We sell floor-care appliances to households and want a robot vacuum and mop cleaner for flats and small houses. It works unattended and has to keep a floor tidy between proper cleans.

1. It sweeps, vacuums and wipes hard floors and short carpet in one pass. Its fan gives 1,800 Pa.
2. It passes under furniture with 90 mm of clearance, and straight between legs 380 mm apart, measured at its widest.
3. It weighs no more than 3 kg empty.
4. It travels at 0.25 m/s or more, and crosses 10 mm thresholds and 12 degree ramps with its water full.
5. It runs for 90 minutes on a charge and recharges within 6 hours.
6. It charges from our existing dock: 19 V, 0.6 A, with an infrared beacon. Two sprung contacts, 72 mm apart and 45 mm in from the machine's front edge, rise to 12 mm above the floor.
7. It holds at least 350 ml of dust and 200 ml of usable water. It wets the cloth evenly at 2.5 ml a minute or more, on ramps too, and doesn't drip when parked.
8. It sweeps right up to a skirting board.
9. It notices furniture ahead at a push of 3 N or less, stops at stairs, and stops its motors when lifted.
10. Without tools, the owner empties the dust, refills the water, changes the cloth, and takes out the filter and the main brush. No finger can reach a turning fan.
11. It lives with hair, grit and damp.
12. We need 50,000 a year.

The maker is a contract appliance factory with moulding, presswork, machining, electronics and assembly lines, and the usual suppliers of metal, rubber, textile and electrical parts.

---

**What 90 mm of headroom leaves**

The body is a disc 335 mm across, so it can turn on the spot beside a wall without catching a corner. The lid lies at 78 mm and the button domes at 79 mm. A laser turret would map rooms better, but only 12 mm remain above the lid and a scanner needs about 20 mm. The robot therefore steers by gyroscope, wheel encoders and infrared sensors, and accepts some drift.

The drive wheels stand on the centre line, 230 mm apart, with the main roller between them. Behind the roller come bin, fan and mop. Battery and caster lie ahead.

Four 18650 cells in a flat row would be lower, but need at least 65 mm fore and aft. Between roller chamber and caster cup there are 56 mm. Stacked two by two, the pack takes 37.5 mm each way, with the main board flat above it.

**Ramps, thresholds and the wheel drive**

With water the robot weighs about 2.85 kg, or 28 N. A 12 degree ramp takes 28 × sin 12° = 5.8 N, or 0.09 N·m at each 65 mm wheel. A 10 mm step is harder: its edge lies 23.5 mm ahead of the axle, so if the wheels carry everything, each needs 14 × 0.0235 = 0.33 N·m.

A 3 W motor at 5,200 rpm gives 5.5 mN·m. Three spur stages, 12:48, 12:52 and 12:42, make 60.7:1, hence about 85 rpm and 0.29 m/s. After gear losses, 0.2 N·m is continuous and 0.5 N·m the peak. At that peak the last mesh carries 0.5 / 0.0168 = 30 N on teeth of module 0.8, 5 mm wide, or roughly 25 MPa. Nylon and acetal gears alternate.

The wheel sits 10 mm inboard of its bronze bush, and the outer journal 14 mm beyond it. From the weight alone the bush thus carries 14 × 24 / 14 = 24 N, about 0.5 MPa over 8 × 6 mm.

A smooth tyre would need a friction of about 1 to climb that step unaided. The TPU tread has two staggered rows of notches, 1.8 mm deep, to hook the edge.

**A spring with no room above the wheel**

The gearbox is itself the swing arm, 61 mm from pivot to axle, and lets the wheel drop 23 mm. A spring over the wheel is ruled out: the housing roof clears the tyre by 1.3 mm. A long extension spring runs beside the wheel instead. Its 12 N act 40.6 mm from the pivot, which gives 8 N at the wheel. The body rests on the upper stops, and the rest of its weight loads mop, roller and caster.

**Gathering dirt and moving air**

Each side brush reaches 70 mm from an axis 100 mm off centre. Its tips pass the body's side by about 2 mm. A 1 W motor through 20:1 turns it at 160 rpm; the 0.025 N·m rating is 0.36 N at the tips, against about 0.06 N·m from the motor before losses.

The roller, 38 mm in diameter, turns at 1,200 rpm through 5.7:1. Its 7 W motor gives 9.8 mN·m, or 0.056 N·m before losses, against a rating of 0.04. At that speed, in grit, it runs in sealed ball bearings. The slower wheels and side brushes have plain bearings, with overlapping collars against hair.

Air enters the bin through a rubber flap, passes mesh, foam and a pleated filter, and leaves through the fan and a vent in the left flank. Four foam gaskets close the joints between roller chamber and fan. Bars across the fan inlet leave gaps of 4.8 mm.

**Water that stops when the robot stops**

The tank curves round the fan. Gravity feed would need no motor, but its flow would follow the water level and continue in the dock. A bought peristaltic pump doses 3 ml a minute and pinches its hose when still.

One rail feeds four outlets spread over 168 mm. On a 12 degree cross slope their levels differ by 35 mm, or 0.34 kPa, and open holes would send the water to the low side. Each outlet has a porous wick that takes an estimated 4 kPa, so the slope shifts the flow by less than a tenth. A sprung poppet shuts the tank as it leaves its nipple.

**Touch, stairs and lifting**

The bumper floats on four ribs and moves back 4 mm. Its switches trip after 1.6 mm. The steel leaf behind it, 0.3 × 8 mm with two 46 mm arms, has a rate of 0.21 N/mm. With an estimated 1.4 N at rest, the bumper trips at about 2 N, switch levers included.

The front cliff sensors look down 38 mm ahead of the trailing caster roller; stopping should take about 15 mm. Each swing arm trips a switch when its wheel drops, and that stops every drive.

**Made by the mould-load**

At 50,000 a year most made pieces are injection moulded. A 45 second cycle fills 625 hours, so one cavity is enough even for the chassis. Moulding asks for even walls of about 2 mm, 0.6 degrees of draft and rounded roots. Slides are kept for openings that matter, such as the vent and the bin's two ports.

Chassis and wheel housings are ABS. Lid, front panel and bumper are PC-ABS for knocks. The gear arms are glass-filled nylon. The leaf spring and charging pads are stamped, and gaskets, blades and cloth are die cut. The wheel and side-brush drives share one pinion and one first gear. Motors, fan, pump, battery, sensors, switches and ball bearings are bought.

**Leads and build order**

Every lead to the main board ends in a keyed plug at its edge. The wheel leads have a free loop for the arm's swing. The key lead is 190 mm long, so it is plugged in before the top cover comes down.

Wicks, charging pads and casters go into the chassis from below. Most else is loaded from above: water rail and pump, sensors, roller chamber, wheel arms, brush gearboxes, fan, then board. The top cover takes six screws from below, and the bumper follows. Battery, roller and brushes go in from underneath. In use, the bin lifts out under the lid, the tank slides out rearward, and mop plate and roller guard unsnap. Side brushes and battery need a screwdriver.

**Check against the brief**

1. Suction: met by the fan's 1,800 Pa rating. What reaches the floor, and the pick-up, are to be tested. On short carpet the mop can't lift; its drag against the wheels' grip is to be worked out.
2. Passage: met, 79 of 90 mm high and 340 of 380 mm over the bristles.
3. Mass: met, 2.6 of 3 kg.
4. Speed: met, 0.29 m/s against 0.25. Torque suffices for ramp and step, but grip and the climb itself, with a wet mop, are to be tested.
5. Running time: met by calculation, with 2.5 Ah cells. A new 2 Ah pack would give 29.6 Wh / 18 W = 99 minutes at the nominal mean load, but 2 Ah / 1.3 A = 92 minutes at the mean current planned for the motor supply, and only 2 / 1.4 = 86 minutes with about 0.1 A for the electronics. Cells of 2.5 Ah have the same size and give 2.5 / 1.4 = 107 minutes. Full power throughout cuts it to 2.5 / 2.5 = 60 minutes, and a pack aged below 2.1 Ah misses 90; whether either counts is to be asked of the buyer. In the dock the controller cuts off the sensors and sleeps: awake, the electronics would leave the cells 0.4 A of the charger's 0.5 A, and 2.5 / 0.4 = 6.3 hours is too long. With them asleep, charging takes 5 hours plus the taper; a full run and the 6 hours are to be tested.
6. Dock: contacts and power met. The pads are 72 mm apart, 10.5 mm up and 45.6 mm behind the front edge; charging takes 8.4 of 11.4 W before losses. The two beacon receivers have their places on the main board and openings in the bumper but, like the board's other components, aren't drawn; homing is to be tested.
7. Dust: met, 148 × 55 × 51 mm less the lid's finger wells, about 400 ml against 350. Water: met, about 240 ml usable against 200; some 25 ml lies below the outlet. The pump's 3 ml a minute meets the 2.5 asked; even wetting and drips are to be tested.
8. Skirting: reached along a straight wall only if the robot keeps within 2 mm of it. That isn't shown; the steering must be proved or the bristles lengthened. In a square corner about 32 mm stays unswept; if the buyer counts corners, that is a miss and needs a brush that swings out.
9. Touch: about 2 of 3 N by calculation, without friction on the ribs; to be tested. Lifting is covered, and so are stairs ahead while the caster trails, with the stopping distance to be tested. Just after reversing, the caster still points forward and only 14 mm remain, less than the estimated 15, so at full speed the robot could fall. The controller therefore drives then at half speed, which at least halves the stop to 7.5 mm, until the caster has swung round; how far that takes, and the stop at a stair edge, are to be tested. No sensor looks down behind, so the robot may reverse only over floor it has just crossed.
10. Tool-free care: met by latch, snaps and the filter's tab. Finger guard: met, as gaps of 4.8 mm at the inlet and 3 mm at the vent stop even a child's 8.6 mm test finger.
11. Hair, grit and damp: to be tested over life.
12. Volume: met in moulding with one mould per piece; pinion and first gear, four to a robot, each take 2,500 hours a year. Assembly time is still to be planned.

design.py (build123d, millimetres) builds the pieces and their assembly, and ends with product, the parts list, where each made piece names the folder of its shop programs. Its other words: bodies: what moves as one, the first standing still; joins: how the copies of a body hold; joints: a tree, each at 0 in the pose drawn; stops: copies that meet at the end of a range; couples: gears, screws, belts and cables; followers: pushed along until they touch; rolls: how it runs on the floor; springs: their two ends; cables: drawn only; order: each copy with the way it comes from, and how far; show: about six seconds of the product at work; along: threaded on before the wire is fixed; bends: pressed aside as the other moves; limbs: a latch, tab or flap that bends as part of its piece; yearly: how many are made in a year; spec: the ratings, loads, sizes and flows of such a product; drives: what moves each axis. Part 1 of 4:

FILE: design.py
"""Robot vacuum and mop. The nose points to +y, the robot's right to +x."""
import math
from contextlib import contextmanager
from functools import cache

from build123d import *


# ---- Moulding
WALL, THIN, LUG_T = 2.2, 2.0, 3
DRAFT = 0.6
LEAN = math.tan(math.radians(DRAFT))
SHUT = 3  # lean of the edges along which the halves of a mould shut on each other
SHUT_LEAN = math.tan(math.radians(SHUT))
CORNER_R, ROOT_R = THIN / 2, 0.6  # in corners between walls, and at the roots of ribs and bosses
GATE_RELIEF = 4  # half the width of the room that a piece leaves for the vestige of its neighbour's gate
PILOT, CLEAR, BOSS = 2.3, 3.2, 5.6  # for 2.9 mm tapping screws
SMALL_PILOT, SMALL_CLEAR, SMALL_BOSS = 1.75, 2.4, 4.6  # for 2.2 mm tapping screws
SMALL_COARSE, SLOT_STRETCH = 2.8, 0.8  # between two large mouldings, which shrink unlike: coarse holes for 2.2 mm screws, and slots for the farthest
GRIP, SEAT_GRIP, PIN_GRIP = 0.06, 0.09, 0.02  # interference on small shafts, in seats, and of gear pins, which blind holes shut in at both ends
PLAY = 0.2  # running clearance of moulded bearings
LEAD_IN = 0.4  # chamfer of bores, sockets and shaft ends
RIDGE = 0.3  # energy director of an ultrasonic weld; the halves are drawn before it melts and lets them close
SIDES = (-1, 1)

# ---- Body
RADIUS, HEIGHT = 167.5, 78  # the wall leans in by its draft
SKIRT_Z, SHOULDER_Z = 18, 69.5
INNER_SHOULDER_Z, RELIEF_ANGLE = SHOULDER_Z - 1, 25
SHOULDER_R = RADIUS - (SHOULDER_Z - SKIRT_Z) * LEAN
RIM_R, RIM_INNER_R, SCOOP_R = 155, 148, 151.5
SCOOP_ARC = 128  # finger groove behind the lid
SHELL_Y, BUMPER_Y = -3, 7  # the gap between rear shell and bumper
DECK_Z, DECK_R = 73, 150.5
DECK_UNDER = DECK_Z - WALL
VENT_SLOTS, VENT_PITCH, VENT_SLOT, VENT_Z = 7, 5.6, 3, 28
VENT_Y = (-103, -67)

# ---- Lid, front panel and buttons
DISC_R, SEAM_Y, SEAM = 141.5, 63, 1
SKIN_Z, UNDER_Z = HEIGHT - THIN, HEIGHT - 2.6  # under the inset; under the gloss skins, which are twice as thick as their ribs
INSET_Y, INSET_R, INSET_RIM = 64, 33.5, 3
BUTTON_YS, BUTTON_D, BUTTON_DOME, BUTTON_TRAVEL = (65, 87), 17.6, 1, 0.3
BUTTON_FLANGE = (SKIN_Z - 1.5, SKIN_Z - 0.3)  # it floats under the inset, so that no tolerance presses the switch
LIGHT_Y, LIGHT_D = 117, 5
HINGE_X, HINGE_Y, HINGE_W, HINGE_PIN, LID_OPEN = 96.5, 80, 26, 3, 95
NECK_R, NECK_T, NECK_SKIN, NECK_RIBS, NECK_GROOVE = 17.6, 6.5, 1.7, 7, 2.2  # the ribbed gooseneck round the panel's edge
STOP_SCREW = HINGE_W / 2 + 5.2  # an open gooseneck meets the panel's edge between two screws
PANEL_SCREWS, PANEL_FOOT_Z = [(s * x, y) for s in SIDES for x, y in ((HINGE_X - STOP_SCREW, 68.5), (HINGE_X + STOP_SCREW, 68.5), (50, 122))], 68.8
MAGNET_AT, MAGNET = (0, -126), (6, 2)  # a pair keeps the lid shut, with about 4 N, when the robot is turned over
DISH, DISH_Z = (-20, 20, -147, -134), 69.5  # in the deck, so that a fingertip gets under the notch in the lid's tail
KEY_BOARD, KEY_BOARD_Z, KEY_SCREWS = (-13, 13, 40, 123), 66.4, [(0, 53), (0, 102)]
BOARD_T = 1.6

# ---- Bumper
BUMPER_WALL, BUMPER_Z, BUMPER_TRAVEL, BUMPER_YAW = 2.5, 15.4, 4, 1
WINDOW_Z, WINDOW_Y, WINDOW_SUNK, WINDOW_T = (41, 63), 33, 1.3, 2
RUB_Z, RUB_Y, RUB_T = (24, 33.5), 31, 3.2
# The bumper floats: it slides back and turns about a peg at its nose. A hit on one side, right round to the flank, swings it about the far
# side's stop peg, and only the near side's shoulder boss reaches its switch; a hit on the nose trips both.
NOSE_PEG, STOP_PEG, GUIDE_PEG_D, GUIDE_PLAY = (0, 156.5), (96, 121.7), 4, 0.25
END_BOSS, SHOULDER_BOSS, BUMPER_BOSS_D = (160, 7.5), (158.5, 62), 5  # (radius, angle)
GLIDE_ANGLES, DECK_EAR = (3.6, 75, 105, 176.4), (153.2, 1, 11.5)  # four ribs under its rim carry it on the deck
STRIP_R = 154
LEAF_T, LEAF_Z, LEAF_HALF, LEAF_Y, LEAF_STEM = 0.3, (27, 35), 55, 152.6, 10  # both arms give 1.4 N at rest and 2.2 N at the stop
LEAF_BEND_X, LEAF_BEND_R, LEAF_SET, LEAF_PRELOAD = 9, 2, 3.1, 8
LEAF_SCREW, LEAF_TAB_Z = (0, 146.4), 44
BUMP_SWITCH_AT, BUMP_SWITCH_Z = (63.9, 130.5), 34  # it trips after 1.6 of the bumper's 4 mm

# ---- Chassis
FLOOR_Z = 11
FLOOR_TOP = FLOOR_Z + WALL
FLAT_R, FLANGE_R, FLANGE_Z, NOSE_R = 144, 149, 16, 160.6
FLOOR_INNER_R, FLANGE_INNER_R = FLAT_R - 1.8, FLANGE_R - 1.4
SEAT_Z = 21  # wheel housings, roller chamber and duct stand on curbs of this height
TOWERS, TOWER_Z = [(s * x, y) for s in SIDES for x, y in ((80, 124), (88, -26), (144, -54))], 62
TOWER_D, TOWER_CUP, DOWEL_D, DOWEL_H = 10, 2, 2.9, 4.4  # cups find the cover's bosses; dowels find housings, chamber and duct
LEDGE_Z, CATCH_W, CATCH_T, CATCH_PLAY, CATCH_REACH = 15.5, 8, 1.1, 0.3, 0.6
SKID_X, SKID_T, SKID_Z = 25.2, 2.2, 5  # two skids lift the caster on to a 10 mm step
SKID = [(141, FLOOR_Z), (124, SKID_Z), (114, SKID_Z), (106, FLOOR_Z)]
MOP_PEG, MOP_PEG_D = (0, -58), 5  # it takes the mop's drag
BAY = [(127, -99), (56, -99), (42, -134), (24, -145)]  # right half of the wall between fan and tank
BAY_T, BAY_Z, GAP_WALL_X = 2.4, 67, 158.8
PACK, PACK_Y, PACK_BAY_R = (69, 37.5, 37.5), 74, 1.6  # four 18650 cells, two by two
DOOR, DOOR_Z, DOOR_SCREWS = (-49, 49, 52, 96), 16.2, [(s * 43.5, y) for s in SIDES for y in (58, 90)]
PACK_ROOF_Z, GRILLE_AT, GRILLE_SLOT, GRILLE_PITCH = 52, (34, 106), (2, 10), 3.6
NICHE, NICHE_Z = (-43.6, -34, 61.6, 86.4), 29  # beside the pack, for its plug and the slack of its lead
PLUG_AT, PLUG, PLUG_Z, PLUG_SCREW = (-40.3, 67), (5.8, 9.8), (23, 38), (-40.3, 77)
PAD_X, PAD_Y, PAD, PAD_T, PAD_LEG_W, PAD_LEG_H, PAD_SEAT_Z = 36, 125, 18, 0.5, 6, 9, 14
CLIFFS, CLIFF, CLIFF_Z, CLIFF_EAR = [(s * x, y, turn) for s in SIDES for x, y, turn in ((28, 149, 180), (124, 74.5, 0))], (14, 8), (FLANGE_Z, 24), 8  # 38 ahead of the caster; it stops in 15
EYE_SPOTS, EYE_Z = [(155, 36.5), (153, 73), (153, 107), (155, 143.5)], 48  # (radius, angle)
SWITCH, SWITCH_HOLES, SWITCH_HOLES_Y, SWITCH_TAGS = (14, 7, 5), 7, -4, 8  # detector switch
LEVER_AT, LEVER_L, LEVER_SWING = (-4, 1.2), 15, 17  # its lever's tip travels 4.4, and trips it after 1.2 +- 0.3

# ---- Caster
CASTER_Y, CASTER_TRAIL, CASTER_D, CASTER_W = 123, 12, 22, 14
FORK_R, FORK_ROOF_Z, FORK_BOSS_Z, CUP_R, CUP_Z = 22.4, 24, (21, 28), 23.8, 30
STEM_D, STEM_TOP = 4, 52.5  # the stem's tip bears the load in a long blind bore; a grip ring holds it, and lets go at a tug
TAIL_AT, TAIL_BALL, TAIL_GAP, TAIL_HOLES, TAIL_R = (0, -86), 9.5, 0.5, 17, 6  # a ball caster catches the tail when the tank is full
TAIL_RAMP = [(-69, FLOOR_Z), (-77.6, SKID_Z), (-79.7, SKID_Z), (-79.7, FLOOR_Z)]

# ---- Gears: (module, teeth, profile shift)
PRESSURE_ANGLE, BACKLASH = 20, 0.2  # backlash in modules
PINION, FIRST_WHEEL = (0.5, 12, 0.3), (0.5, 48, -0.3)
FIRST_PINION, SECOND_WHEEL, SIDE_WHEEL = (0.6, 12, 0.3), (0.6, 52, -0.3), (0.6, 60, -0.3)
SECOND_PINION, AXLE_WHEEL = (0.8, 12, 0.3), (0.8, 42, -0.3)
IDLER_WHEEL, IDLER_PINION, ROLLER_WHEEL = (0.5, 60, -0.3), (0.6, 30, 0), (0.6, 34, 0)
GEAR_PIN, PINION_L, GEAR_FOOT = 2, 5, 2.6
FINE_FACE, SECOND_FACE, GEAR_WEB, GEAR_HUB_D = 3, 4, 1.8, 6  # widths of the clusters' wheels, and their webs and hubs
SMALL_SHAFT, ROLLER_SHAFT, SHAFT_FLAT = (2, 6.4), (2.3, 10), 0.5  # a motor's shaft and the boss round it; depth of the flat that keys its pinion


def centres(a, b):
    return a[0] * (a[1] + b[1]) / 2


def tip_radius(gear):
    return gear[0] * (gear[1] / 2 + 1 + gear[2])


def polar(r, angle, about=(0, 0)):
    return about[0] + r * math.cos(math.radians(angle)), about[1] + r * math.sin(math.radians(angle))


# ---- Wheel modules: places in the arm are (y, z), and depths run outward from the motor's face at ARM_X
WHEEL_D, WHEEL_W, RIM_D, TYRE_KEY_R, LUGS, LUG_H = 65, 18, 56, 29, 24, 1.8
ARM_X, ARM_WALL_TOP, WHEEL_GAP = 126, 13, 2
AXLE, PIVOT, PIVOT_D, DROP = (0, WHEEL_D / 2), (60, SEAT_Z), 3, 22
TRAIN_ANGLES = (0, 10, 82)
SECOND_AT = polar(centres(AXLE_WHEEL, SECOND_PINION), TRAIN_ANGLES[0], AXLE)
FIRST_AT = polar(centres(SECOND_WHEEL, FIRST_PINION), TRAIN_ANGLES[1], SECOND_AT)
MOTOR_AT = polar(centres(FIRST_WHEEL, PINION), TRAIN_ANGLES[2], FIRST_AT)
ARM_ROOMS = [(AXLE, 18.5), (SECOND_AT, 17), (FIRST_AT, 13.3), (MOTOR_AT, 12), ((51, 28), 9)]
ARM_SCREWS = [(-15.5, 48), (-15.5, 17), (33, 15.6), (24.5, 52.6), (60, 35.2)]
WHEEL_MOTOR, MOTOR_HOLES = (24.4, 30.8), 17  # size 370
AXLE_D, AXLE_HEX, AXLE_END, AXLE_CORE_D, HUB_WEB = 8, 6.4, -14, 3.2, -12
BUSH_D, BUSH_BORE, BUSH_L, BUSH_KEY = 11.2, AXLE_D + 0.1, 6, (1.8, 0.6)
PEG_AT, PEG_D, PEG_END = (45, 59), 6.4, 19.6  # a boss on the arm: the lower stop, and the seat of the spring's pin
NECK_PIN, PIN_NECK = (3, 10), (2, 0.8, 1.6)  # DIN 1469: diameter, length; its neck's diameter, width and distance from the end
HOUSING, HOUSING_Z = (102, 146, -37, 68), 68.3
HOUSING_BEVEL, BEVEL_END_X = 118, 121  # y + z on the bevel that passes under the gooseneck
SADDLE_SCREW, SADDLE_SCREW_Z = (136.5, 72.2), 26  # it holds the pivot's outer saddle down
HOUSING_SCREWS, HOUSING_DOWELS = [(97, 63), (97, -8), (122, -42)], [(97, -19), (133, -42)]
SPRING_X, SPRING_D, SPRING_WIRE, ANCHOR_AT, ANCHOR_D = 149.2, 6.4, 0.7, (-45, 35), 4.6  # 12 N in the spring; at the wheel 8 N on the upper stop and 5 N on the lower
ARM_STOP, ARM_STOP_Z = (ARM_X + 6, ARM_X + 14, -8, 8), AXLE[1] + ARM_ROOMS[0][1] + THIN
SHELF = (HOUSING[0], 124.4, 37, HOUSING[3])  # floor of the well ahead of the wheel
FINGER_T, FINGER_L, FINGER_END = 2.4, 12, -15  # on the pivot's sleeve: it trips the switch 6 mm before the end of the wheel's drop
DROP_SWITCH_AT, DROP_SWITCH_Z = (112.5, 50.4), 27.6

# ---- Side brushes
BRUSH_AT, BRUSH_R, BRUSH_ARMS, BRUSH_TURN = (100, 94), 70, 3, -10  # the tips pass the body's widest point, to sweep along a wall; their axis
TUFT_D, TUFT_HOLE, TUFT_SLOPE, TUFT_ROOT, SAUCER_R = 2.5, 2.6, 10, (5, 8.5), 18
TUFT_BENT = 3.9  # degrees by which the floor bends the bristles up
SIDE_ANGLE, SIDE_Z, SIDE_GEAR_Z, SIDE_TOP = 200, 18.8, 21.4, 29.6  # gearbox
SIDE_GEAR_X = centres(SIDE_WHEEL, FIRST_PINION)
SIDE_MOTOR_X = SIDE_GEAR_X + centres(FIRST_WHEEL, PINION)
SIDE_ROOMS = [((0, 0), 19.3), ((SIDE_GEAR_X, 0), 13.3), ((SIDE_MOTOR_X, 0), 12)]
SIDE_LUGS = [(17, s * 19.5) for s in SIDES]
SIDE_MOTOR, BRUSH_SQUARE, BRUSH_CORE_D = (32, 19.5), 4.6, 2.6  # size 500
BRUSH_HUB_Z, BRUSH_SCREW_Z, BRUSH_SQUARE_Z = (SKID_Z, FLOOR_Z - 0.4), 7, (8.6, 12.6)

# ---- Roller
ROLLER_D, ROLLER_HALF, CORE_D, ROLLER_SQUARE = 38, 72, 20, 5
ROLLER_AT = (18, ROLLER_D / 2)
CHAMBER_HALF, CHAMBER_R = 75.5, 22.5
CHAMBER_SCREWS, CHAMBER_DOWELS = [(-25, 45), (25, 45), (-80.5, 1)], [(-36, 45), (36, 45)]
THROAT_HALF, THROAT_Z = 30, (32, 47)
IDLER_AT = polar(centres(ROLLER_WHEEL, IDLER_PINION), 90, ROLLER_AT)
ROLLER_MOTOR_AT = polar(centres(IDLER_WHEEL, PINION), 90, IDLER_AT)
ROLLER_ROOMS = [(ROLLER_AT, 11.5), (IDLER_AT, 16.2), (ROLLER_MOTOR_AT, 11.2)]
ROLLER_CASE_SCREWS = [(ROLLER_AT[0] + s * y, z) for s in SIDES for y, z in ((14.2, 24.8), (12, 63.4))]
ROLLER_CASE_TOP, ROLLER_LUG_Y, ROLLER_LUG_DEPTH = 10.2, 23, 6.5
ROLLER_MOTOR, ROLLER_MOTOR_HOLES = (27.7, 38), 16  # size 385
IDLER_SUNK, IDLER_PIN_Z = 2, 0.95  # the pin's boss reaches into the gear
DRIVE_BEARING, SMALL_BEARING = (10, 15, 4), (4, 9, 4)  # sealed 6700 and 684: bore, outside, width
DRIVE_SEAT, DRIVE_BOSS_D, ROLLER_FOOT = (-1.2, 2.8), 18.4, 3.3
BLOCK, BLOCK_X = 13.8, (-79.5, -74)
GUARD, GUARD_Z = (-88, 75, -11, 47), 5
GUARD_CATCHES = [(s * 48, y, way) for s in SIDES for y, way in ((-9, -1), (45, 1))]

# ---- Bin and air path
BIN, BIN_Z, BIN_WALL = (-76, 76, -77, -6), (18.5, 69), 1.8
BIN_CATCH_Y, BIN_CATCH_Z, BIN_LUG, BIN_LOOP = -40, 59, (4.4, 1), 13
FILTER_HALF, FILTER_Y, FILTER_Z = 47, (-72.7, -62.7), 68
FILTER_KEY, FILTER_TAB = (2, 1.5), (28, 9)  # a flange on the gasket's side, which only the guides' rear step takes; a tab to pull it out by
OUTLET_HALF, OUTLET_Z = 34, (53, 65)
FAN_AT, FAN_R, FAN_Z, FAN_INLET = (0, -111), 31, (28, 48), 28
FAN_BAR, FAN_BAR_PITCH = 1.2, 6  # a grille over the inlet keeps fingers from the impeller when the bin is out
FAN_EARS, FAN_BOSS_Z = [polar(37, a, FAN_AT) for a in (25, 195, 335)], 26
NOZZLE = (-42, -18, -94.6, -81)
HOOD_Y, HOOD_R, HOOD_Z, HOOD_WALL, HOOD_SCREWS = -79, 19, (49.3, 68.5), 1.6, [(s * 26, -119) for s in SIDES]
DUCT = [(-38, -78.4), (-88, -78.4), (-124, -62.9), (-125.2, -65.6), (-103, -97.2), (-38, -97.2)]
DUCT_Z, DUCT_SCREWS, DUCT_DOWELS = 50.4, [(-86, -73.6), (-110, -63.6)], [(-98, -68.8)]
GASKET_T = 3  # as cut; each is squeezed to about 2

# ---- Tank and mop
TANK_HALF, TANK_Z, TANK_SEAM_Z, TANK_TOP, TANK_R = 125, SKIRT_Z, 57.5, 66.2, 167.1
TANK_CORNER, GUIDE_X, GUIDE_RAIL_Y, GUIDE_RAIL_T = 3, 62, (-136, -102), 2  # chamfered corners, and two rails under the deck in flared grooves, lead it home
TANK_INNER_R = 1.6
LATCH_HALF, LATCH_Z, LATCH_RECESS_Z, LATCH_TRAVEL = 21, 46, 59.5, 3
POCKET_HALF, POCKET_Y, LATCH_SPRING_Y, LATCH_SEAT_Z = 24.5, -157.5, -162.4, 35
TOOTH_HALF, TOOTH_Y, TOOTH_H = 7, -164, 2
FILL_AT, FILL_D, FILL_TAB_TURN = (-78, -122), 14, 160
VALVE_X, VALVE_Z, VALVE_D, VALVE_L = 98, 25, 8, 4.5
SEAL_SQUEEZE = 0.3  # of the filler plug's and the valve's walls
POPPET_HEAD, POPPET_STEM, POPPET_SPRING, POPPET_GUIDE, POPPET_SPARE = (6.6, 1.5), (2.4, 19.3), (4, 0.35, 8), 7, 1.5
PUMP_AT, PUMP_EAR, PUMP_OUT = (104, -66), 18, (104, -57)
NIPPLE_SEAT, NIPPLE_R, NIPPLE_L, NIPPLE_EAR = 5.1, 4.5, 10, (9.5, 6)
TANK_FRONT_Y = BAY[0][1] - BAY_T / 2 - 0.3
TANK_FACE_Y = TANK_FRONT_Y - (TANK_SEAM_Z - VALVE_Z) * LEAN
BAY_FACE_Y = BAY[0][1] + BAY_T / 2 - (VALVE_Z - FLOOR_TOP + 1) * LEAN
POPPET_Y = BAY_FACE_Y - NIPPLE_L  # its face, as the nipple holds it open
POPPET_LIFT = TANK_FACE_Y - VALVE_L - POPPET_Y
GUIDE_Y = POPPET_Y - POPPET_HEAD[1] - POPPET_SPRING[2]
RAIL_Y, RAIL_X, RAIL_W, RAIL_TOP = -40, 86, 8, 16.9
DRIPS = [(x, RAIL_Y) for x in (-84, -28, 28, 84)]
WICK_D, WICK_L, NOZZLE_Z = 4, 8, 6.5  # a porous wick takes 4 kPa to pass its quarter of the water, so they share it at any tilt; it pulls out from below
HOSE_D, HOSE_BORE = 4.6, 2.6
MOP_R, MOP_HALF, MOP_Y, MOP_Z, MOP_RIM_Z, CLOTH_T = 159, 114, -44, 4, FLANGE_Z - 0.3, 4.8  # the cloth as cut; the plate presses it to 4
MOP_TONGUE = (96, -14)  # between the wheels
MOP_RAMP, MOP_LIP_Y = [(-29, 1.5), (-13.5, FLOOR_Z)], -31.3  # the tongue's front is a ramp that shields the cloth's edge
MOP_WINDOW = (-12.5, 12.5, -93.5, -68)  # for the tail's ball caster
MOP_CATCHES = [(s * x, y, way) for s in SIDES for x, y, way in ((56, -54, 1), (72, -116, -1))]
TAPES, TAPE = [(0, -142), (-88, -87), (88, -87), (0, -42)], (36, 14, 1)

# ---- Main board
BOARD_Z = 57
BOARD = [(-74, 46), (74, 46), (74, 112), (46, 136), (12, 136), (12, 156), (-12, 156), (-12, 136), (-46, 136), (-74, 112)]
RECEIVER_AT = (6, 152)  # a left and a right dock receiver hang under its tongue, with a web of the bumper between their views
BOARD_SCREWS = [(s * x, y) for s in SIDES for x, y in ((58, 57), (46, 106))]
# JST sockets: XH for the pack, ZE for the dock's pads, GH for the switches and PH for the rest, so that plugs that fit each other's sockets have the same pins
JST_PITCH = {"PH": 2, "XH": 2.5, "ZE": 1.5, "GH": 1.25}
# On the board's edge: (x, y, the way that the mouth faces, poles)
SOCKETS = {
    "left wheel": (-65, 46, 270, 6), "left drop": (-52, 46, 270, 2), "fan": (-41, 46, 270, 4), "battery": (-27, 46, 270, 3),
    "keys": (-12, 46, 270, 5), "pump": (14, 46, 270, 2), "roller": (26, 46, 270, 2), "right drop": (52, 46, 270, 2), "right wheel": (65, 46, 270, 6),
    "left brush": (-74, 76, 180, 2), "left side cliff": (-74, 92, 180, 3), "left side eye": (-74, 104, 180, 3),
    "right brush": (74, 76, 0, 2), "right side cliff": (74, 92, 0, 3), "right side eye": (74, 104, 0, 3),
    "left cliff": (-24.5, 136, 90, 3), "left eye": (-33.5, 136, 90, 3), "left bump": (-41.5, 136, 90, 2), "dock": (-16.5, 136, 90, 2),
    "right cliff": (24.5, 136, 90, 3), "right eye": (33.5, 136, 90, 3), "right bump": (41.5, 136, 90, 2),
}


# ================================================================ Sketches and features used throughout
def rect(x0, x1, y0, y1, r=0):
    with BuildSketch(mode=Mode.PRIVATE) as s:
        with Locations(((x0 + x1) / 2, (y0 + y1) / 2)):
            Rectangle(abs(x1 - x0), abs(y1 - y0))
        if r:
            fillet(s.vertices(), r)
    return s.sketch


def grown(box, by):
    return box[0] - by, box[1] + by, box[2] - by, box[3] + by


def disc(at, d):
    with BuildSketch(mode=Mode.PRIVATE) as s:
        with Locations(tuple(at)):
            Circle(d / 2)
    return s.sketch


def poly(points, r=0, grow=0):
    """A point's third number rounds that corner."""
    with BuildSketch(mode=Mode.PRIVATE) as s:
        Polygon(*[point[:2] for point in points], align=None)
        for x, y, corner in [point for point in points if len(point) > 2]:
            fillet(s.vertices().sort_by_distance((x, y, 0))[0], corner)
        if grow:
            offset(amount=grow, kind=Kind.INTERSECTION)
        if r:
            fillet(s.vertices(), r)
    return s.sketch


def slot(a, b, w):
    with BuildSketch(mode=Mode.PRIVATE) as s:
        SlotCenterPoint(((a[0] + b[0]) / 2, (a[1] + b[1]) / 2), tuple(b), w)
    return s.sketch


def regular(across_flats, corners):
    with BuildSketch(mode=Mode.PRIVATE) as s:
        RegularPolygon(across_flats / 2, corners, major_radius=False, rotation=180 / corners)
    return s.sketch


def prisms(sketches, z0, z1, draft=DRAFT, on=Plane.XY):
    """Solids that start as the sketches at z0 and narrow toward z1."""
    out = []
    for sketch in sketches if isinstance(sketches, list) else [sketches]:
        for face in sketch.faces():
            way = Vector(0, 0, math.copysign(1, z1 - z0))
            solid = extrude(face, abs(z1 - z0), dir=way, mode=Mode.PRIVATE).solid()
            if draft:
                solid = solid.draft([f for f in solid.faces() if abs(f.normal_at().Z) < 0.5], Plane((0, 0, 0), z_dir=way), draft)
            out.append(on * Pos(0, 0, z0) * solid)
    return out


def rounded(sketches, z0, z1, r=CORNER_R, draft=DRAFT, on=Plane.XY):
    """Drafted solids as from prisms, with a fillet round the face at z1."""
    return [on * solid.fillet(r, solid.faces().sort_by(Axis.Z)[-1 if z1 > z0 else 0].edges()) for solid in prisms(sketches, z0, z1, draft)]


def rims(builder, z):
    """The edges round the flat faces at a height."""
    return builder.faces().filter_by(Plane.XY).filter_by_position(Axis.Z, z - 0.01, z + 0.01).edges()


def roots(builder, z):
    """The edges round what stands on the flat faces at a height."""
    faces = builder.faces().filter_by(Plane.XY).filter_by_position(Axis.Z, z - 0.01, z + 0.01)
    return [edge for face in faces for wire in face.inner_wires() for edge in wire.edges()]


GATHERED = []


@contextmanager
def together(mode):
    """The pads, or the pockets, within this block are added or cut in one operation."""
    GATHERED.append([])
    yield
    add(GATHERED.pop(), mode=mode)


@contextmanager
def footed(plate, z0, z1, r=CORNER_R):
    """The pads within this block stand on a plate's face at z1, with a fillet round their roots."""
    GATHERED.append(prisms(plate, z0, z1, 0))
    yield
    with BuildPart(mode=Mode.PRIVATE) as foot:
        add(GATHERED.pop())
        fillet(roots(foot, z1), r)
    add(foot.part)


def feature(solids, mode):
    if GATHERED:
        GATHERED[-1] += solids
    else:
        add(solids, mode=mode)


def pad(sketches, z0, z1, draft=DRAFT, on=Plane.XY):
    feature(prisms(sketches, z0, z1, draft, on), Mode.ADD)


def pocket(sketches, z0, z1, draft=DRAFT, on=Plane.XY):
    """The mouth is at z0."""
    feature(prisms(sketches, z0, z1, draft, on), Mode.SUBTRACT)


def bosses(spots, d, z0, z1, on=Plane.XY):
    """Drafted posts with the diameter d at their tip, z1."""
    pad([disc(at, d + 2 * LEAN * abs(z1 - z0)) for at in spots], z0, z1, on=on)


def holes(spots, d, z0, z1, on=Plane.XY):
    pocket([disc(at, d) for at in spots], z0, z1, 0, on)


def spread_holes(spots, z0, z1):
    """Coarse holes for 2.2 mm screws; the outermost two are slots along x."""
    far = max(abs(x) for x, _ in spots) - 1
    pocket([slot((x - SLOT_STRETCH / 2, y), (x + SLOT_STRETCH / 2, y), SMALL_COARSE) if abs(x) > far else disc((x, y), SMALL_COARSE) for x, y in spots], z0, z1, 0)


def pilots(spots, d, z0, z1):
    """Cored holes for tapping screws, with the mouth at z0."""
    pocket([disc(at, d + 0.08) for at in spots], z0, z1)


def ribs(lines, t, z0, z1):
    """Drafted walls along polylines, t thick at their root."""
    pad([slot(a, b, t) for line in lines for a, b in zip(line, line[1:])], z0, z1)


def revolved(points, start=0, arc=360):
    """The profile (r, z) turned about z."""
    plane = Plane.XZ.rotated((0, 0, start))
    return revolve(plane * poly(points), Axis.Z, arc, mode=Mode.PRIVATE)


def ring(points, start=0, arc=360, mode=Mode.ADD, at=(0, 0)):
    add(Pos(*at) * revolved(points, start, arc), mode=mode)


def mouths(spots, d, z, way, wide=LEAD_IN):
    """Lead-in chamfers on bores that begin at z and run along way."""
    end = z + way * (wide + 0.1)
    cone = revolved([(0, z), (d / 2 + wide, z), (d / 2 - 0.1, end), (0, end)]).solid()
    feature([Pos(*at) * cone for at in spots], Mode.SUBTRACT)


def socket(across_flats, corners, z0, z1, wide=LEAD_IN, draft=DRAFT):
    """A square or hexagon socket with a lead-in at z0."""
    pocket(regular(across_flats, corners), z0, z1, draft)
    pocket(regular(across_flats + 2 * wide, corners), z0, z0 + math.copysign(wide + 0.1, z1 - z0), 45)


def ends(builder):
    """The edges round a shaft's two end faces."""
    faces = builder.faces().sort_by(Axis.Z)
    return faces[0].outer_wire().edges() + faces[-1].outer_wire().edges()


def both(spots):
    return [(s * x, y) for s in SIDES for x, y in spots]


def handed(part):
    with BuildPart() as other:
        add(part.mirror(Plane.YZ))
    return other.part


def catch_place(x, y, way):
    return Pos(x, y) * Rot(0, 0, 90 - 90 * way)


def catch_taper(z):
    """A snap arm and the window under its barb narrow alike; both are CATCH_W wide at the chassis's floor."""
    half = CATCH_W / 2 + (FLOOR_Z - z) * SHUT_LEAN
    return prisms(rect(-half, half, -5, 2), z, LEDGE_Z + 3, SHUT)[0]


def barb_cores(spots, z):
    """The windows under the barbs, from the underside at z; each ends in the barb's ramp of 45 degrees."""
    top = LEDGE_Z + CATCH_REACH
    ramp = poly([(-1, LEDGE_Z - CATCH_PLAY - 1), (CATCH_PLAY + CATCH_REACH, top), (-1, top)])
    core = (catch_taper(z) & prisms(rect(-CATCH_W, CATCH_W, 0, 5), z, top)[0]) - prisms(ramp, -CATCH_W, CATCH_W, 0, Plane.YZ)[0]
    return [catch_place(*at) * core.solid() for at in spots]


def catches(spots, z):
    """Snap arms on a plate whose underside is at z; they rise through the floor, and the barb faces along way. Each lets go at a pull of about 10 N."""
    barb, root_z = CATCH_PLAY + CATCH_REACH, z + THIN / 2
    profile = poly([(-CATCH_T, root_z), (barb, root_z), (barb, LEDGE_Z + 0.9), (0.1, LEDGE_Z + 2.3), (0.3 - CATCH_T, LEDGE_Z + 2.3)])
    arm = prisms(profile, -CATCH_W, CATCH_W, 0, Plane.YZ)[0] & catch_taper(z)
    add([catch_place(*at) * arm for at in spots])
    add(barb_cores(spots, z), mode=Mode.SUBTRACT)


def wall_r(z):
    """The body's outer radius at a height."""
    return RADIUS - (z - SKIRT_Z) * LEAN


ACROSS_Y = Plane((0, 0, 0), x_dir=(1, 0, 0), z_dir=(0, -1, 0))  # sketches in (x, z); depth runs toward the tail
BUMPER_SPOTS = [END_BOSS, SHOULDER_BOSS] + [(r, 180 - a) for r, a in (SHOULDER_BOSS, END_BOSS)]
BUMPER_BOSSES = [polar(*at) for at in BUMPER_SPOTS]
EYES = [polar(*at) for at in EYE_SPOTS]
EYE_PLACES = [Pos(*polar(r, a)) * Rot(0, 0, a) for r, a in EYE_SPOTS]


# ================================================================ Covers
def shell_profile(wall, foot_z):
    """Wall, chamfer and rim as (r, z): outside upward, inside downward."""
    outside = [(wall_r(foot_z), foot_z), (SHOULDER_R, SHOULDER_Z), (RIM_R, HEIGHT)]
    inside = [(RIM_R - 0.7, HEIGHT - WALL), (wall_r(INNER_SHOULDER_Z) - wall, INNER_SHOULDER_Z, wall / 2), (wall_r(foot_z) - wall, foot_z)]
    return outside, inside


def parting_r(z, wall, foot_z):
    """At a wall's free end, the parting crosses from its outer foot to its inner shoulder."""
    middle = (foot_z + INNER_SHOULDER_Z) / 2
    return wall_r(middle) - wall / 2 - (z - middle) * SHUT_LEAN


def wall_ends(y, way, wall, foot_z):
    """What is cut from a ring so that it ends at y, facing along way. Inside the parting each end is bevelled, so that it leaves the core"""
    cuts = prisms(rect(-200, 200, y, way * 200), HEIGHT + 1, foot_z - 1)
    for s in SIDES:
        line = [(z, parting_r(z, wall, foot_z), y + way * (HEIGHT + 1 - z) * LEAN) for z in (foot_z - 1, INNER_SHOULDER_Z + 0.5)]
        low, high = (Vector(s * math.sqrt(r * r - end * end), end, z) for z, r, end in line)
        along, across = polar(4, RELIEF_ANGLE)
        bevel = Pos(low) * poly([(s * along / 4, way * across / 4), (-s * along, way * across / 4), (-s * along, -way * across)])
        cuts.append(extrude(bevel, (high - low).length, dir=high - low, mode=Mode.PRIVATE).solid())
    return cuts


def tank_opening():
    return prisms(rect(-TANK_HALF - 1, TANK_HALF + 1, -200, -95), SKIRT_Z - 1, TANK_TOP + 0.4)


def by_hinge(side, beyond):
    """From x to x, so far beyond both faces of a gooseneck."""
    return side * HINGE_X - HINGE_W / 2 - beyond, side * HINGE_X + HINGE_W / 2 + beyond


def vent_slots():
    zs = [VENT_Z + k * VENT_PITCH for k in range(VENT_SLOTS)]
    return prisms([rect(*VENT_Y, z - VENT_SLOT / 2, z + VENT_SLOT / 2, 0.5) for z in zs], -160, -120, 0, Plane.YZ)


DECK_MAGNET_Z = DECK_Z - MAGNET[1]


def make_top_cover():
    outside, inside = shell_profile(WALL, SKIRT_Z)
    with BuildPart() as cover:
        ring(outside + [(RIM_INNER_R, HEIGHT), (RIM_INNER_R - 0.5, DECK_Z), (140, DECK_Z), (140, DECK_UNDER), (DECK_R + 0.1, DECK_UNDER), (DECK_R + 2.3, HEIGHT - WALL - 1)] + inside)
        add(wall_ends(SHELL_Y - 0.5, 1, WALL, SKIRT_Z), mode=Mode.SUBTRACT)
        pad(disc((0, 0), 2 * DECK_R) + rect(-DECK_EAR[0], *DECK_EAR, 1), DECK_UNDER, DECK_Z, 0)
        ring([(RIM_INNER_R - 0.8, DECK_Z), (SCOOP_R + 0.9, HEIGHT + 1), (140, HEIGHT + 1), (140, DECK_Z)], 270 - SCOOP_ARC / 2, SCOOP_ARC, Mode.SUBTRACT)
        add(tank_opening() + vent_slots(), mode=Mode.SUBTRACT)
        # Under the deck: stiffening ribs, screw bosses, cups for the panel's feet, hinge cradles, the tank's rails
        with footed(disc((0, 0), 2 * DECK_R), DECK_UNDER + 1, DECK_UNDER, ROOT_R):
            inner, outer = by_hinge(1, 0.9)
            frame = [(inner, 34), (inner, 100), TOWERS[3]], [(outer, 55), (outer, 94)], [(x, HINGE_Y + NECK_T + 0.9) for x in (inner, outer)]  # it takes the open lid's leverage
            ribs([[(s * x, y) for x, y in line] for s in SIDES for line in frame], THIN, DECK_UNDER, PANEL_FOOT_Z - THIN)
            ribs([[(s * GUIDE_X, y) for y in GUIDE_RAIL_Y] for s in SIDES], GUIDE_RAIL_T, DECK_UNDER, TANK_TOP - THIN + 0.4)
            bosses(PANEL_SCREWS, 9, DECK_UNDER, PANEL_FOOT_Z - THIN)
        with together(Mode.ADD):
            ribs([[(s * 82, -10), (s * 82, -82), (s * 60, -122), MAGNET_AT] for s in SIDES], 1.4, DECK_UNDER, DECK_UNDER - 2)
            bosses([MAGNET_AT], MAGNET[0] + 3, DECK_UNDER, DECK_MAGNET_Z - 1.2)
            feature(rounded(rect(*grown(DISH, 1.6), 6.6), DECK_UNDER, DISH_Z - THIN, CORNER_R + THIN, 20), Mode.ADD)
            bosses([at for at in TOWERS if math.hypot(*at) < DECK_R], BOSS, DECK_UNDER, TOWER_Z)
            bosses([at for at in TOWERS if math.hypot(*at) > DECK_R], BOSS, HEIGHT - 1.6, TOWER_Z)
            pad([rect(*by_hinge(s, 5.5), HINGE_Y - 3.4, HINGE_Y + 3.4) for s in SIDES], DECK_UNDER, DECK_UNDER - 1.4)
        with together(Mode.SUBTRACT):
            pilots(TOWERS, PILOT, TOWER_Z, TOWER_Z + 9)
            feature(rounded(rect(*DISH, 5), DECK_Z, DISH_Z, CORNER_R, 20), Mode.SUBTRACT)
            pocket([disc(at, SMALL_BOSS + 0.8) for at in PANEL_SCREWS], DECK_Z, PANEL_FOOT_Z)
            spread_holes(PANEL_SCREWS, PANEL_FOOT_Z, PANEL_FOOT_Z - THIN)
            # Openings for the bin, the button board and the goosenecks
            holes([MAGNET_AT], MAGNET[0] + 0.1, DECK_Z, DECK_MAGNET_Z)
            pocket([rect(*grown(BIN, 0.8), 6) + rect(BIN[0] - 3.6, BIN[1] + 3.6, BIN_CATCH_Y - BIN_LOOP / 2 - 1, BIN_CATCH_Y + BIN_LOOP / 2 + 1), rect(*grown(KEY_BOARD, 2), 3) + rect(-12, 8, KEY_BOARD[2] - 9, KEY_BOARD[2], 3)], DECK_UNDER, DECK_Z, 0)
            pocket([rect(*by_hinge(s, 0.4), HINGE_Y - NECK_R - NECK_T - 0.8, HINGE_Y + NECK_T) for s in SIDES], PANEL_FOOT_Z - THIN, DECK_Z)
            for s in SIDES:
                holes([(HINGE_Y, DECK_Z)], HINGE_PIN + PLAY, *by_hinge(s, 3.9), Plane.YZ)
    return cover.part


def lid_outline(inset=0):
    with BuildSketch(mode=Mode.PRIVATE) as s:
        Circle(DISC_R - inset)
        add(rect(-150, 150, SEAM_Y - SEAM / 2 - inset, 150), mode=Mode.SUBTRACT)
        add(disc((0, INSET_Y), 2 * (INSET_R + INSET_RIM + SEAM + inset)), mode=Mode.SUBTRACT)
    return s.sketch


def neck_slices():
    """The drafted slices in which the goosenecks lie."""
    return prisms([rect(*by_hinge(s, 0), HINGE_Y - 28, HINGE_Y + 8) for s in SIDES], UNDER_Z, DECK_Z - 28, SHUT)


def neck_profile(t):
    """A gooseneck t thick, in (y, z). The back of its leg meets the panel's edge when the lid stands open."""
    hub, turn = (HINGE_Y, DECK_Z), math.radians(LID_OPEN)
    back = HINGE_Y + (HINGE_Y - SEAM_Y - SEAM / 2) * -math.cos(turn) - (UNDER_Z - DECK_Z) * math.sin(turn)
    foot, top = DECK_Z - NECK_R - t, DECK_Z + HINGE_PIN / 2 + 0.3
    with BuildSketch(mode=Mode.PRIVATE) as s:
        add(disc(hub, 2 * (NECK_R + t)))
        add(disc(hub, 2 * NECK_R), mode=Mode.SUBTRACT)
        add(rect(0, HINGE_Y, 0, DECK_Z), mode=Mode.INTERSECT)
        add(poly([(HINGE_Y - NECK_R - t, DECK_Z), (HINGE_Y - NECK_R, DECK_Z), (HINGE_Y - NECK_R - 0.1, UNDER_Z), (HINGE_Y - NECK_R - t - 0.1, UNDER_Z)]))
        add(poly([(HINGE_Y, foot), (back + t, foot + 0.5 * t), (back + t + 0.25, DECK_Z), (back + t + 0.1, top), (back + 0.6, top), (back + 0.18, DECK_Z), (back - 0.02, DECK_Z - NECK_R - 1)]))
    return s.sketch


NECK_FOOT_W = HINGE_W - 2 * SHUT_LEAN * (UNDER_Z - DECK_Z + NECK_R + NECK_T)
NECK_PITCH = (NECK_FOOT_W + NECK_GROOVE + 0.6) / NECK_RIBS


def across_necks(count):
    return [s * HINGE_X + (k - (count - 1) / 2) * NECK_PITCH for s in SIDES for k in range(count)]


def lid_notch():
    return prisms(rect(*DISH[:2], -DISC_R - 2, 5 - DISC_R), DECK_Z, UNDER_Z, 30)


def make_lid():
    hub = (HINGE_Y, DECK_Z)
    with BuildPart() as necks:
        pad(neck_profile(NECK_T), -120, 120, 0, Plane.YZ)
        for count, reach in ((NECK_RIBS - 1, 100), (NECK_RIBS + 1, HINGE_Y - NECK_R + 2)):  # the outer ribs are thinned too where they meet the gloss skin
            pocket([rect(x - NECK_GROOVE / 2 - 0.3, x + NECK_GROOVE / 2 + 0.3, 40, reach) for x in across_necks(count)], DECK_Z - 26, UNDER_Z)
        pad(neck_profile(NECK_SKIN), -120, 120, 0, Plane.YZ)
        add(Compound(neck_slices()), mode=Mode.INTERSECT)
    with BuildPart() as lid:
        pad(lid_outline(), DECK_Z, HEIGHT, 1)
        chamfer(lid.edges().group_by(Axis.Z)[-1], 0.4)
        pocket(lid_outline(1.6), DECK_Z, UNDER_Z, 1)
        add(lid_notch(), mode=Mode.SUBTRACT)
        # Ribs that carry the goosenecks' moment into the skin, and the magnet's seat
        lines = across_necks(NECK_RIBS)
        far, near = max(lines), min(map(abs, lines))
        ribs([[(x, HINGE_Y - NECK_R - 3), (x, -100 if abs(x) < near + 1 else -60)] for x in lines], 1.3, UNDER_Z, DECK_Z + 0.1)
        ribs([[(-near, -100), (near, -100)]] + [[(-far, y), (far, y)] for y in (-60, 12)], 1, UNDER_Z, DECK_Z + 0.6)
        bosses([MAGNET_AT], MAGNET[0] + 2.6, UNDER_Z, UNDER_Z - MAGNET[1])
        holes([MAGNET_AT], MAGNET[0] + 0.1, DECK_Z, UNDER_Z)
        add(necks.part)
        for s in SIDES:
            for root, tip in zip(by_hinge(s, -0.25), by_hinge(s, 3.5)):
                pad(disc(hub, HINGE_PIN), root, tip, 0, Plane.YZ)
    return lid.part


def inset_outline(r, reach=150):
    with BuildSketch(mode=Mode.PRIVATE) as s:
        add(slot((0, INSET_Y), (0, 200), 2 * r))
        Circle(reach, mode=Mode.INTERSECT)
    return s.sketch


def panel_outline(inset=0):
    with BuildSketch(mode=Mode.PRIVATE) as s:
        Circle(DISC_R - inset)
        add(rect(-150, 150, -150, SEAM_Y + SEAM / 2 + inset), mode=Mode.SUBTRACT)
        add(disc((0, INSET_Y), 2 * (INSET_R + INSET_RIM - inset)))
    return s.sketch


def panel_notches():
    return prisms([rect(*by_hinge(s, 0.7), SEAM_Y - 1, SEAM_Y + 4) for s in SIDES], DECK_Z, UNDER_Z, 0)


def make_front_panel():
    bed_z = SKIN_Z - THIN
    with BuildPart() as panel:
        pad(panel_outline(), DECK_Z, HEIGHT, 1)
        chamfer(panel.edges().group_by(Axis.Z)[-1], 0.4)
        pocket(panel_outline(1.6), DECK_Z, UNDER_Z, 1)
        pad(inset_outline(INSET_R + 2.2, DISC_R - 1), UNDER_Z, bed_z, 0)
        pocket(inset_outline(INSET_R + 0.4), HEIGHT, SKIN_Z, 0)
        # Hidden: button well, feet, board posts, hinge caps
        pocket([slot((0, BUTTON_YS[0]), (0, BUTTON_YS[1]), BUTTON_D + 3.4), disc((0, LIGHT_Y), LIGHT_D + 3)], SKIN_Z, bed_z, 0)
        bosses(PANEL_SCREWS, SMALL_BOSS, UNDER_Z, PANEL_FOOT_Z)
        bosses(KEY_SCREWS, SMALL_BOSS, bed_z, KEY_BOARD_Z + BOARD_T)
        pilots(PANEL_SCREWS, SMALL_PILOT, PANEL_FOOT_Z, SKIN_Z)
        pilots(KEY_SCREWS, SMALL_PILOT, KEY_BOARD_Z + BOARD_T, bed_z + 0.4)
        pad([rect(a, b, HINGE_Y - 4, HINGE_Y + 4) for s in SIDES for a, b in zip(by_hinge(s, 1.3), by_hinge(s, 2.9))], UNDER_Z, DECK_Z)
        for s in SIDES:
            holes([(HINGE_Y, DECK_Z)], HINGE_PIN + PLAY, *by_hinge(s, 3.2), Plane.YZ)
        add(panel_notches(), mode=Mode.SUBTRACT)
    return panel.part


def make_inset():
    with BuildPart() as inset:
        pad(inset_outline(INSET_R, DISC_R), SKIN_Z, HEIGHT, 1)
        chamfer(inset.edges().group_by(Axis.Z)[-1], 0.4)
        holes([(0, y) for y in BUTTON_YS], BUTTON_D + 0.4, SKIN_Z, HEIGHT)
        holes([(0, LIGHT_Y)], LIGHT_D + 0.1, SKIN_Z, HEIGHT)
    return inset.part


def make_button():
    r, (z0, z1) = BUTTON_D / 2, BUTTON_FLANGE
    with BuildPart() as button:
        with BuildSketch(Plane.XZ):
            with BuildLine():
                crown = RadiusArc((0, HEIGHT + BUTTON_DOME), (r - 0.05, HEIGHT), (r * r + BUTTON_DOME**2) / (2 * BUTTON_DOME))
                Polyline(crown @ 1, (r, z1), (r + 1.3, z1), (r + 1.3, z0), (r - 1.2, z0), (r - 1.4, HEIGHT - 1.3),
                         (1.4, HEIGHT - 0.7), (1.3, DECK_Z), (0, DECK_Z), crown @ 0)
            make_face()
        revolve(axis=Axis.Z)
    return button.part


def make_light_guide():
    r = LIGHT_D / 2
    with BuildPart() as guide:
        ring([(0, HEIGHT), (r, HEIGHT), (r, SKIN_Z), (r + 1, SKIN_Z), (r + 1, SKIN_Z - 1.2), (1.8, SKIN_Z - 1.2), (1.6, 70), (0, 70)])
    return guide.part


def band(z, r_in, r_out, bevel):
    """A strip on the drafted wall: radii are measured from the wall's face, and its edges lean by bevel."""
    (z0, z1), lean = z, bevel * (r_out - r_in)
    return [(wall_r(z0) + r_in, z0), (wall_r(z0 + lean) + r_out, z0 + lean), (wall_r(z1 - lean) + r_out, z1 - lean), (wall_r(z1) + r_in, z1)]


def ahead_of(y):
    return prisms(rect(-200, 200, y, 200), 0, 100, 0)[0]


def apertures():
    """For the infrared pairs and the two dock receivers, behind the window"""
    return prisms([rect(s * x - w, s * x + w, EYE_Z - 1, EYE_Z + 10, 2) for s in SIDES for x, w in ((132.5, 7), (48, 8), (11, 9))], -170, -85, on=ACROSS_Y)


def make_bumper():
    outside, inside = shell_profile(BUMPER_WALL, BUMPER_Z)
    with BuildPart() as rebate:
        ring(band((WINDOW_Z[0] - 0.3, WINDOW_Z[1] + 0.3), -WINDOW_SUNK, 1, -0.6), 0, 180)
        add(ahead_of(WINDOW_Y - 1.5), mode=Mode.INTERSECT)
    with BuildPart() as room:
        ring([(0, BUMPER_Z), (wall_r(BUMPER_Z) - 2, BUMPER_Z), (SHOULDER_R - 2, SHOULDER_Z - 0.5), (RIM_R - 0.4, HEIGHT - 1.2), (0, HEIGHT - 1.2)])
    with BuildPart() as inner:  # bosses, their webs, and the ribs on which it glides
        bosses(BUMPER_BOSSES, BUMPER_BOSS_D, HEIGHT, BUMPER_Z)
        ribs([[polar(r, a), polar(170, a)] for r, a in BUMPER_SPOTS], 2.2, HEIGHT, SKIRT_Z + 1)
        ribs([[polar(RIM_INNER_R + 1, a), polar(RIM_INNER_R + 5, a)] for a in GLIDE_ANGLES], 1.4, HEIGHT, DECK_Z)
        add(room.part, mode=Mode.INTERSECT)
    with BuildPart() as bumper:
        ring(outside + [(RIM_INNER_R, HEIGHT), (RIM_INNER_R, HEIGHT - WALL)] + inside, 0, 180)
        add(wall_ends(BUMPER_Y + 0.4, -1, BUMPER_WALL, BUMPER_Z), mode=Mode.SUBTRACT)
        add(rebate.part, mode=Mode.SUBTRACT)
        add(apertures(), mode=Mode.SUBTRACT)
        add(inner.part)
        pilots(BUMPER_BOSSES, SMALL_PILOT, BUMPER_Z, BUMPER_Z + 9)
    return bumper.part


def make_window():
    with BuildPart() as window:
        ring(band(WINDOW_Z, -WINDOW_SUNK, WINDOW_T - WINDOW_SUNK, 0.05), 0, 180)
        add(ahead_of(WINDOW_Y), mode=Mode.INTERSECT)
    return window.part


def make_rubbing_strip():
    with BuildPart() as strip:
        ring(band(RUB_Z, 0, RUB_T, 0.15), 0, 180)
        add(ahead_of(RUB_Y), mode=Mode.INTERSECT)
    return strip.part


def make_bumper_strip():
    z0 = BUMPER_Z - THIN
    with BuildPart() as strip:
        ring([(STRIP_R, BUMPER_Z), (RADIUS - 0.5, BUMPER_Z), (RADIUS - 1, BUMPER_Z - 0.6), (RADIUS - 4, z0), (STRIP_R, z0)], 0, 180)
        add(ahead_of(BUMPER_Y + 0.4), mode=Mode.INTERSECT)
        pocket([rect(x - 10, x + 10, y - 10, y + BUMPER_TRAVEL + 3.5, 2) for x, y, _ in CLIFFS[::2]], BUMPER_Z, z0, 0)  # clear of the cliff sensors' view
        pad([disc(at, GUIDE_PEG_D) for at in [NOSE_PEG] + both([STOP_PEG])], z0, SKIRT_Z, 0)
        chamfer(strip.edges().group_by(Axis.Z)[-1], LEAD_IN)
        spread_holes(BUMPER_BOSSES, z0, BUMPER_Z)
    return strip.part


# ================================================================ Tank and mop
def tank_outline(inset=0):
    wall = BAY + [(-x, y) for x, y in reversed(BAY)]
    with BuildSketch(mode=Mode.PRIVATE) as s:
        Circle(TANK_R - inset)
        add(rect(-TANK_HALF + inset, TANK_HALF - inset, -200, -50), mode=Mode.INTERSECT)
        add(poly([(140, 0), (140, BAY[0][1]), *wall[1:-1], (-140, BAY[0][1]), (-140, 0)], grow=BAY_T / 2 + 0.3 + inset), mode=Mode.SUBTRACT)
        x, y = TANK_HALF - TANK_CORNER - inset * math.sqrt(2), TANK_FRONT_Y
        add([poly([(s * x, y), (s * (x + 12), y), (s * (x + 12), y - 12)][::-s]) for s in SIDES], mode=Mode.SUBTRACT)
    return s.sketch


def tank_room(inset, half, y):
    """The tank's outline less the latch's corner."""
    with BuildSketch(mode=Mode.PRIVATE) as s:
        add(tank_outline(inset))
        add(rect(-half, half, -200, y), mode=Mode.SUBTRACT)
    return s.sketch


def water_room(inset, r=0):
    """So far inside the weld's land, which is THIN wide all round the water."""
    with BuildSketch(mode=Mode.PRIVATE) as s:
        add(tank_room(inset, POCKET_HALF + 0.2 + inset, POCKET_Y + 0.2 + inset))
        if r:
            fillet(s.vertices(), r)
    return s.sketch

def latch_notch():
    return prisms(rect(-LATCH_HALF - 0.1, LATCH_HALF + 0.1, -200, POCKET_Y - 2), TANK_SEAM_Z, LATCH_Z)


def make_tank():
    floor, guide = TANK_Z + THIN, (VALVE_X - 3, VALVE_X + 3, GUIDE_Y - POPPET_GUIDE, GUIDE_Y + 0.05)
    with BuildSketch() as latch_room:
        Circle(TANK_R - THIN)
        add(rect(-POCKET_HALF, POCKET_HALF, -200, POCKET_Y), mode=Mode.INTERSECT)
        add([rect(s * (LATCH_HALF + 1.2), s * (POCKET_HALF + 1), -200, POCKET_Y - THIN - 0.6) for s in SIDES], mode=Mode.SUBTRACT)  # guides of the latch's flange
        fillet(latch_room.vertices().filter_by(lambda corner: corner.Y < POCKET_Y - 2 * THIN and abs(corner.X) > LATCH_HALF), 0.8)
    with BuildPart() as tank:
        pad(tank_outline(), TANK_SEAM_Z, TANK_Z)
        pocket(latch_room.sketch, TANK_SEAM_Z, floor)
        fillet(rims(tank, floor).filter_by(lambda edge: edge.length > POCKET_HALF), ROOT_R)
        add(rounded(water_room(THIN, TANK_INNER_R), TANK_SEAM_Z, floor), mode=Mode.SUBTRACT)
        add(latch_notch(), mode=Mode.SUBTRACT)
        pad(rect(-1.4, 1.4, -165.4, POCKET_Y + 1), floor, LATCH_SEAT_Z)  # spring seat
        fillet(tank.edges().filter_by(lambda edge: abs(edge.center().X) < THIN and edge.center().Y < POCKET_Y and 10 < edge.bounding_box().size.Z < LATCH_SEAT_Z - floor), ROOT_R)
        bosses([(0, LATCH_SPRING_Y)], 2.2, LATCH_SEAT_Z, LATCH_SEAT_Z + 4)
        with footed(rect(*grown(guide, THIN)), floor - 1, floor):
            pad(rect(*guide), floor, VALVE_Z + 3)  # the poppet's guide
        holes([(VALVE_X, VALVE_Z)], VALVE_D, 95, 106, ACROSS_Y)
        holes([(VALVE_X, VALVE_Z)], POPPET_STEM[0] + PLAY, 106, POPPET_GUIDE - GUIDE_Y + 1, ACROSS_Y)
    return tank.part


def filler_outline(d, tab_w, tab_reach):
    return disc((0, 0), d) + slot((0, 0), polar(tab_reach - tab_w / 2, FILL_TAB_TURN), tab_w)


def guide_groove(side, grow=0):
    half, (y0, y1) = GUIDE_RAIL_T / 2 + 0.4, GUIDE_RAIL_Y
    right = [(half, y0 - 2), (half, y1 - 7), (half + 2.4, y1 + 3)]
    return poly([(side * GUIDE_X + x, y) for x, y in right + [(-x, y) for x, y in reversed(right)]], grow=grow)


def make_tank_top():
    land, under = TANK_SEAM_Z + RIDGE, TANK_TOP - THIN
    with BuildPart() as top:
        pad(tank_room(0, LATCH_HALF, POCKET_Y), land, TANK_TOP)
        pad(water_room(THIN + 0.1, TANK_INNER_R), land, TANK_SEAM_Z - 1.5, 0)  # tongue
        pad(water_room(0.6) - water_room(1.4), land, TANK_SEAM_Z, 45)  # energy director
        add(rounded(water_room(THIN + 1.1, TANK_INNER_R), TANK_SEAM_Z - 1.5, under), mode=Mode.SUBTRACT)
        pocket([rect(s * (LATCH_HALF - 1), s * POCKET_HALF, POCKET_Y - THIN - 0.6, POCKET_Y) for s in SIDES], land, under, 0)  # guides of the latch's flange
        pocket([rect(s * (LATCH_HALF + 1.2), s * POCKET_HALF, POCKET_Y - 6, POCKET_Y - 3.8) for s in SIDES], land, under)
        pad([guide_groove(s, 1.6) & tank_outline(1) for s in SIDES], under, under - THIN, 0)
        pad(Pos(*FILL_AT) * filler_outline(FILL_D + 12, 12, 26), under, under - THIN)  # sunken filler, with room for a fingernail
        pocket([Pos(*FILL_AT) * filler_outline(FILL_D + 8.4, 8, 24)] + [guide_groove(s) for s in SIDES], TANK_TOP, under, 0)
        holes([FILL_AT], FILL_D, TANK_TOP, TANK_SEAM_Z)
    return top.part


def make_tank_latch():
    """A finger in its recess presses it down, and its tooth leaves the top cover's wall."""
    half, foot, back = LATCH_HALF - 0.2, LATCH_Z + LATCH_TRAVEL, -POCKET_Y + 0.3
    with BuildPart() as latch:
        pad(rect(-half, half, foot, TANK_TOP, 0.8), back, 168, on=ACROSS_Y)
        ring([(TANK_R - 0.2, 40), (175, 40), (175, 70), (TANK_R - 0.2, 70)], 250, 40, Mode.SUBTRACT)
        pad(rect(-POCKET_HALF + 0.3, POCKET_HALF - 0.3, LATCH_Z - 4, TANK_TOP - THIN), back, back + THIN, 0, ACROSS_Y)  # its flange is guided right up to the tooth
        pad(rect(-TOOTH_HALF, TOOTH_HALF, TANK_TOP - 1, TANK_TOP + TOOTH_H), back, -TOOTH_Y, on=ACROSS_Y)
        pocket(poly([(-back, TANK_TOP), (-back, TANK_TOP + TOOTH_H), (TOOTH_Y + 0.6, TANK_TOP + TOOTH_H)]), -half, half, 0, Plane.YZ)  # its ramp
        add(rounded(rect(-half + THIN, half - THIN, foot + THIN, LATCH_RECESS_Z, 1), 168, back + THIN, ROOT_R, on=ACROSS_Y), mode=Mode.SUBTRACT)
        pocket(rect(-half + THIN, half - THIN, LATCH_RECESS_Z + THIN, TANK_TOP - THIN), back, 163.8, on=ACROSS_Y)
    return latch.part


def make_fill_plug():
    r = FILL_D / 2
    with BuildPart() as plug:
        pad(filler_outline(FILL_D + 8, 7, 17), 0, 1.8, 0)
        ring([(r + SEAL_SQUEEZE, 0), (r + SEAL_SQUEEZE, -THIN), (r + 0.7, -2.6), (r - 0.5, -4.5), (r - 1.6, -4.5), (r - 1.8, 0)])
        holes([(0, 0)], 1.3, 0, 1.8)  # vent
    return plug.part


def make_tank_valve():  # its bore seals on the nipple, and its inner end is the poppet's seat
    r = VALVE_D / 2
    with BuildPart() as valve:
        ring([(2.3, -0.7), (r + 1.5, -0.7), (r + 1.5, 0), (r + SEAL_SQUEEZE, 0), (r + SEAL_SQUEEZE, THIN), (r + 0.7, 2.5), (r - 0.8, VALVE_L), (1.6, VALVE_L), (1.6, 1)])
    return valve.part


def make_poppet():  # its spring shuts the tank as it leaves the nipple
    (head, t), (d, length) = POPPET_HEAD, POPPET_STEM
    shoulder = t + POPPET_SPRING[2] - POPPET_SPARE
    with BuildPart() as poppet:
        ring([(0, 0), (head / 2, 0), (head / 2, t), (1.58, t), (1.5, shoulder), (d / 2, shoulder), (d / 2, length - 0.6), (d / 2 - 0.4, length), (0, length)])
    return poppet.part


def mop_outline(inset=0, front=MOP_TONGUE[1]):
    with BuildSketch(mode=Mode.PRIVATE) as s:
        add(rect(-MOP_HALF + inset, MOP_HALF - inset, -200, MOP_Y - inset, 8 - inset))
        add(rect(-MOP_TONGUE[0] + inset, MOP_TONGUE[0] - inset, -100, front - inset, 8 - inset))
        Circle(MOP_R - inset, mode=Mode.INTERSECT)
    return s.sketch


def tape_outline(grow=0):
    return rect(*grown((-TAPE[0] / 2, TAPE[0] / 2, -TAPE[1] / 2, TAPE[1] / 2), grow), 2)


def under_mop_ramp(lift):
    """What lies under the ramp, if that is raised by lift."""
    (y0, z0), (y1, z1) = MOP_RAMP
    dy, dz = y1 - y0, z1 - z0
    return prisms(poly([(y0 - dy, z0 - dz + lift), (y1 + dy, z0 - dz + lift), (y1 + dy, z1 + dz + lift)]), -MOP_R, MOP_R, 0, Plane.YZ)[0]


def mop_room(inset, z):
    with BuildSketch(mode=Mode.PRIVATE) as s:
        add(mop_outline(inset))
        fillet(s.vertices().filter_by(lambda corner: abs(corner.X) > MOP_HALF - inset - 1 and corner.Y < -100 or abs(corner.Y - MOP_Y + inset) < 0.1 and abs(corner.X) < MOP_TONGUE[0]), 2)
    return rounded(s.sketch, MOP_RIM_Z, z, draft=3)[0] - under_mop_ramp(inset + 0.4)
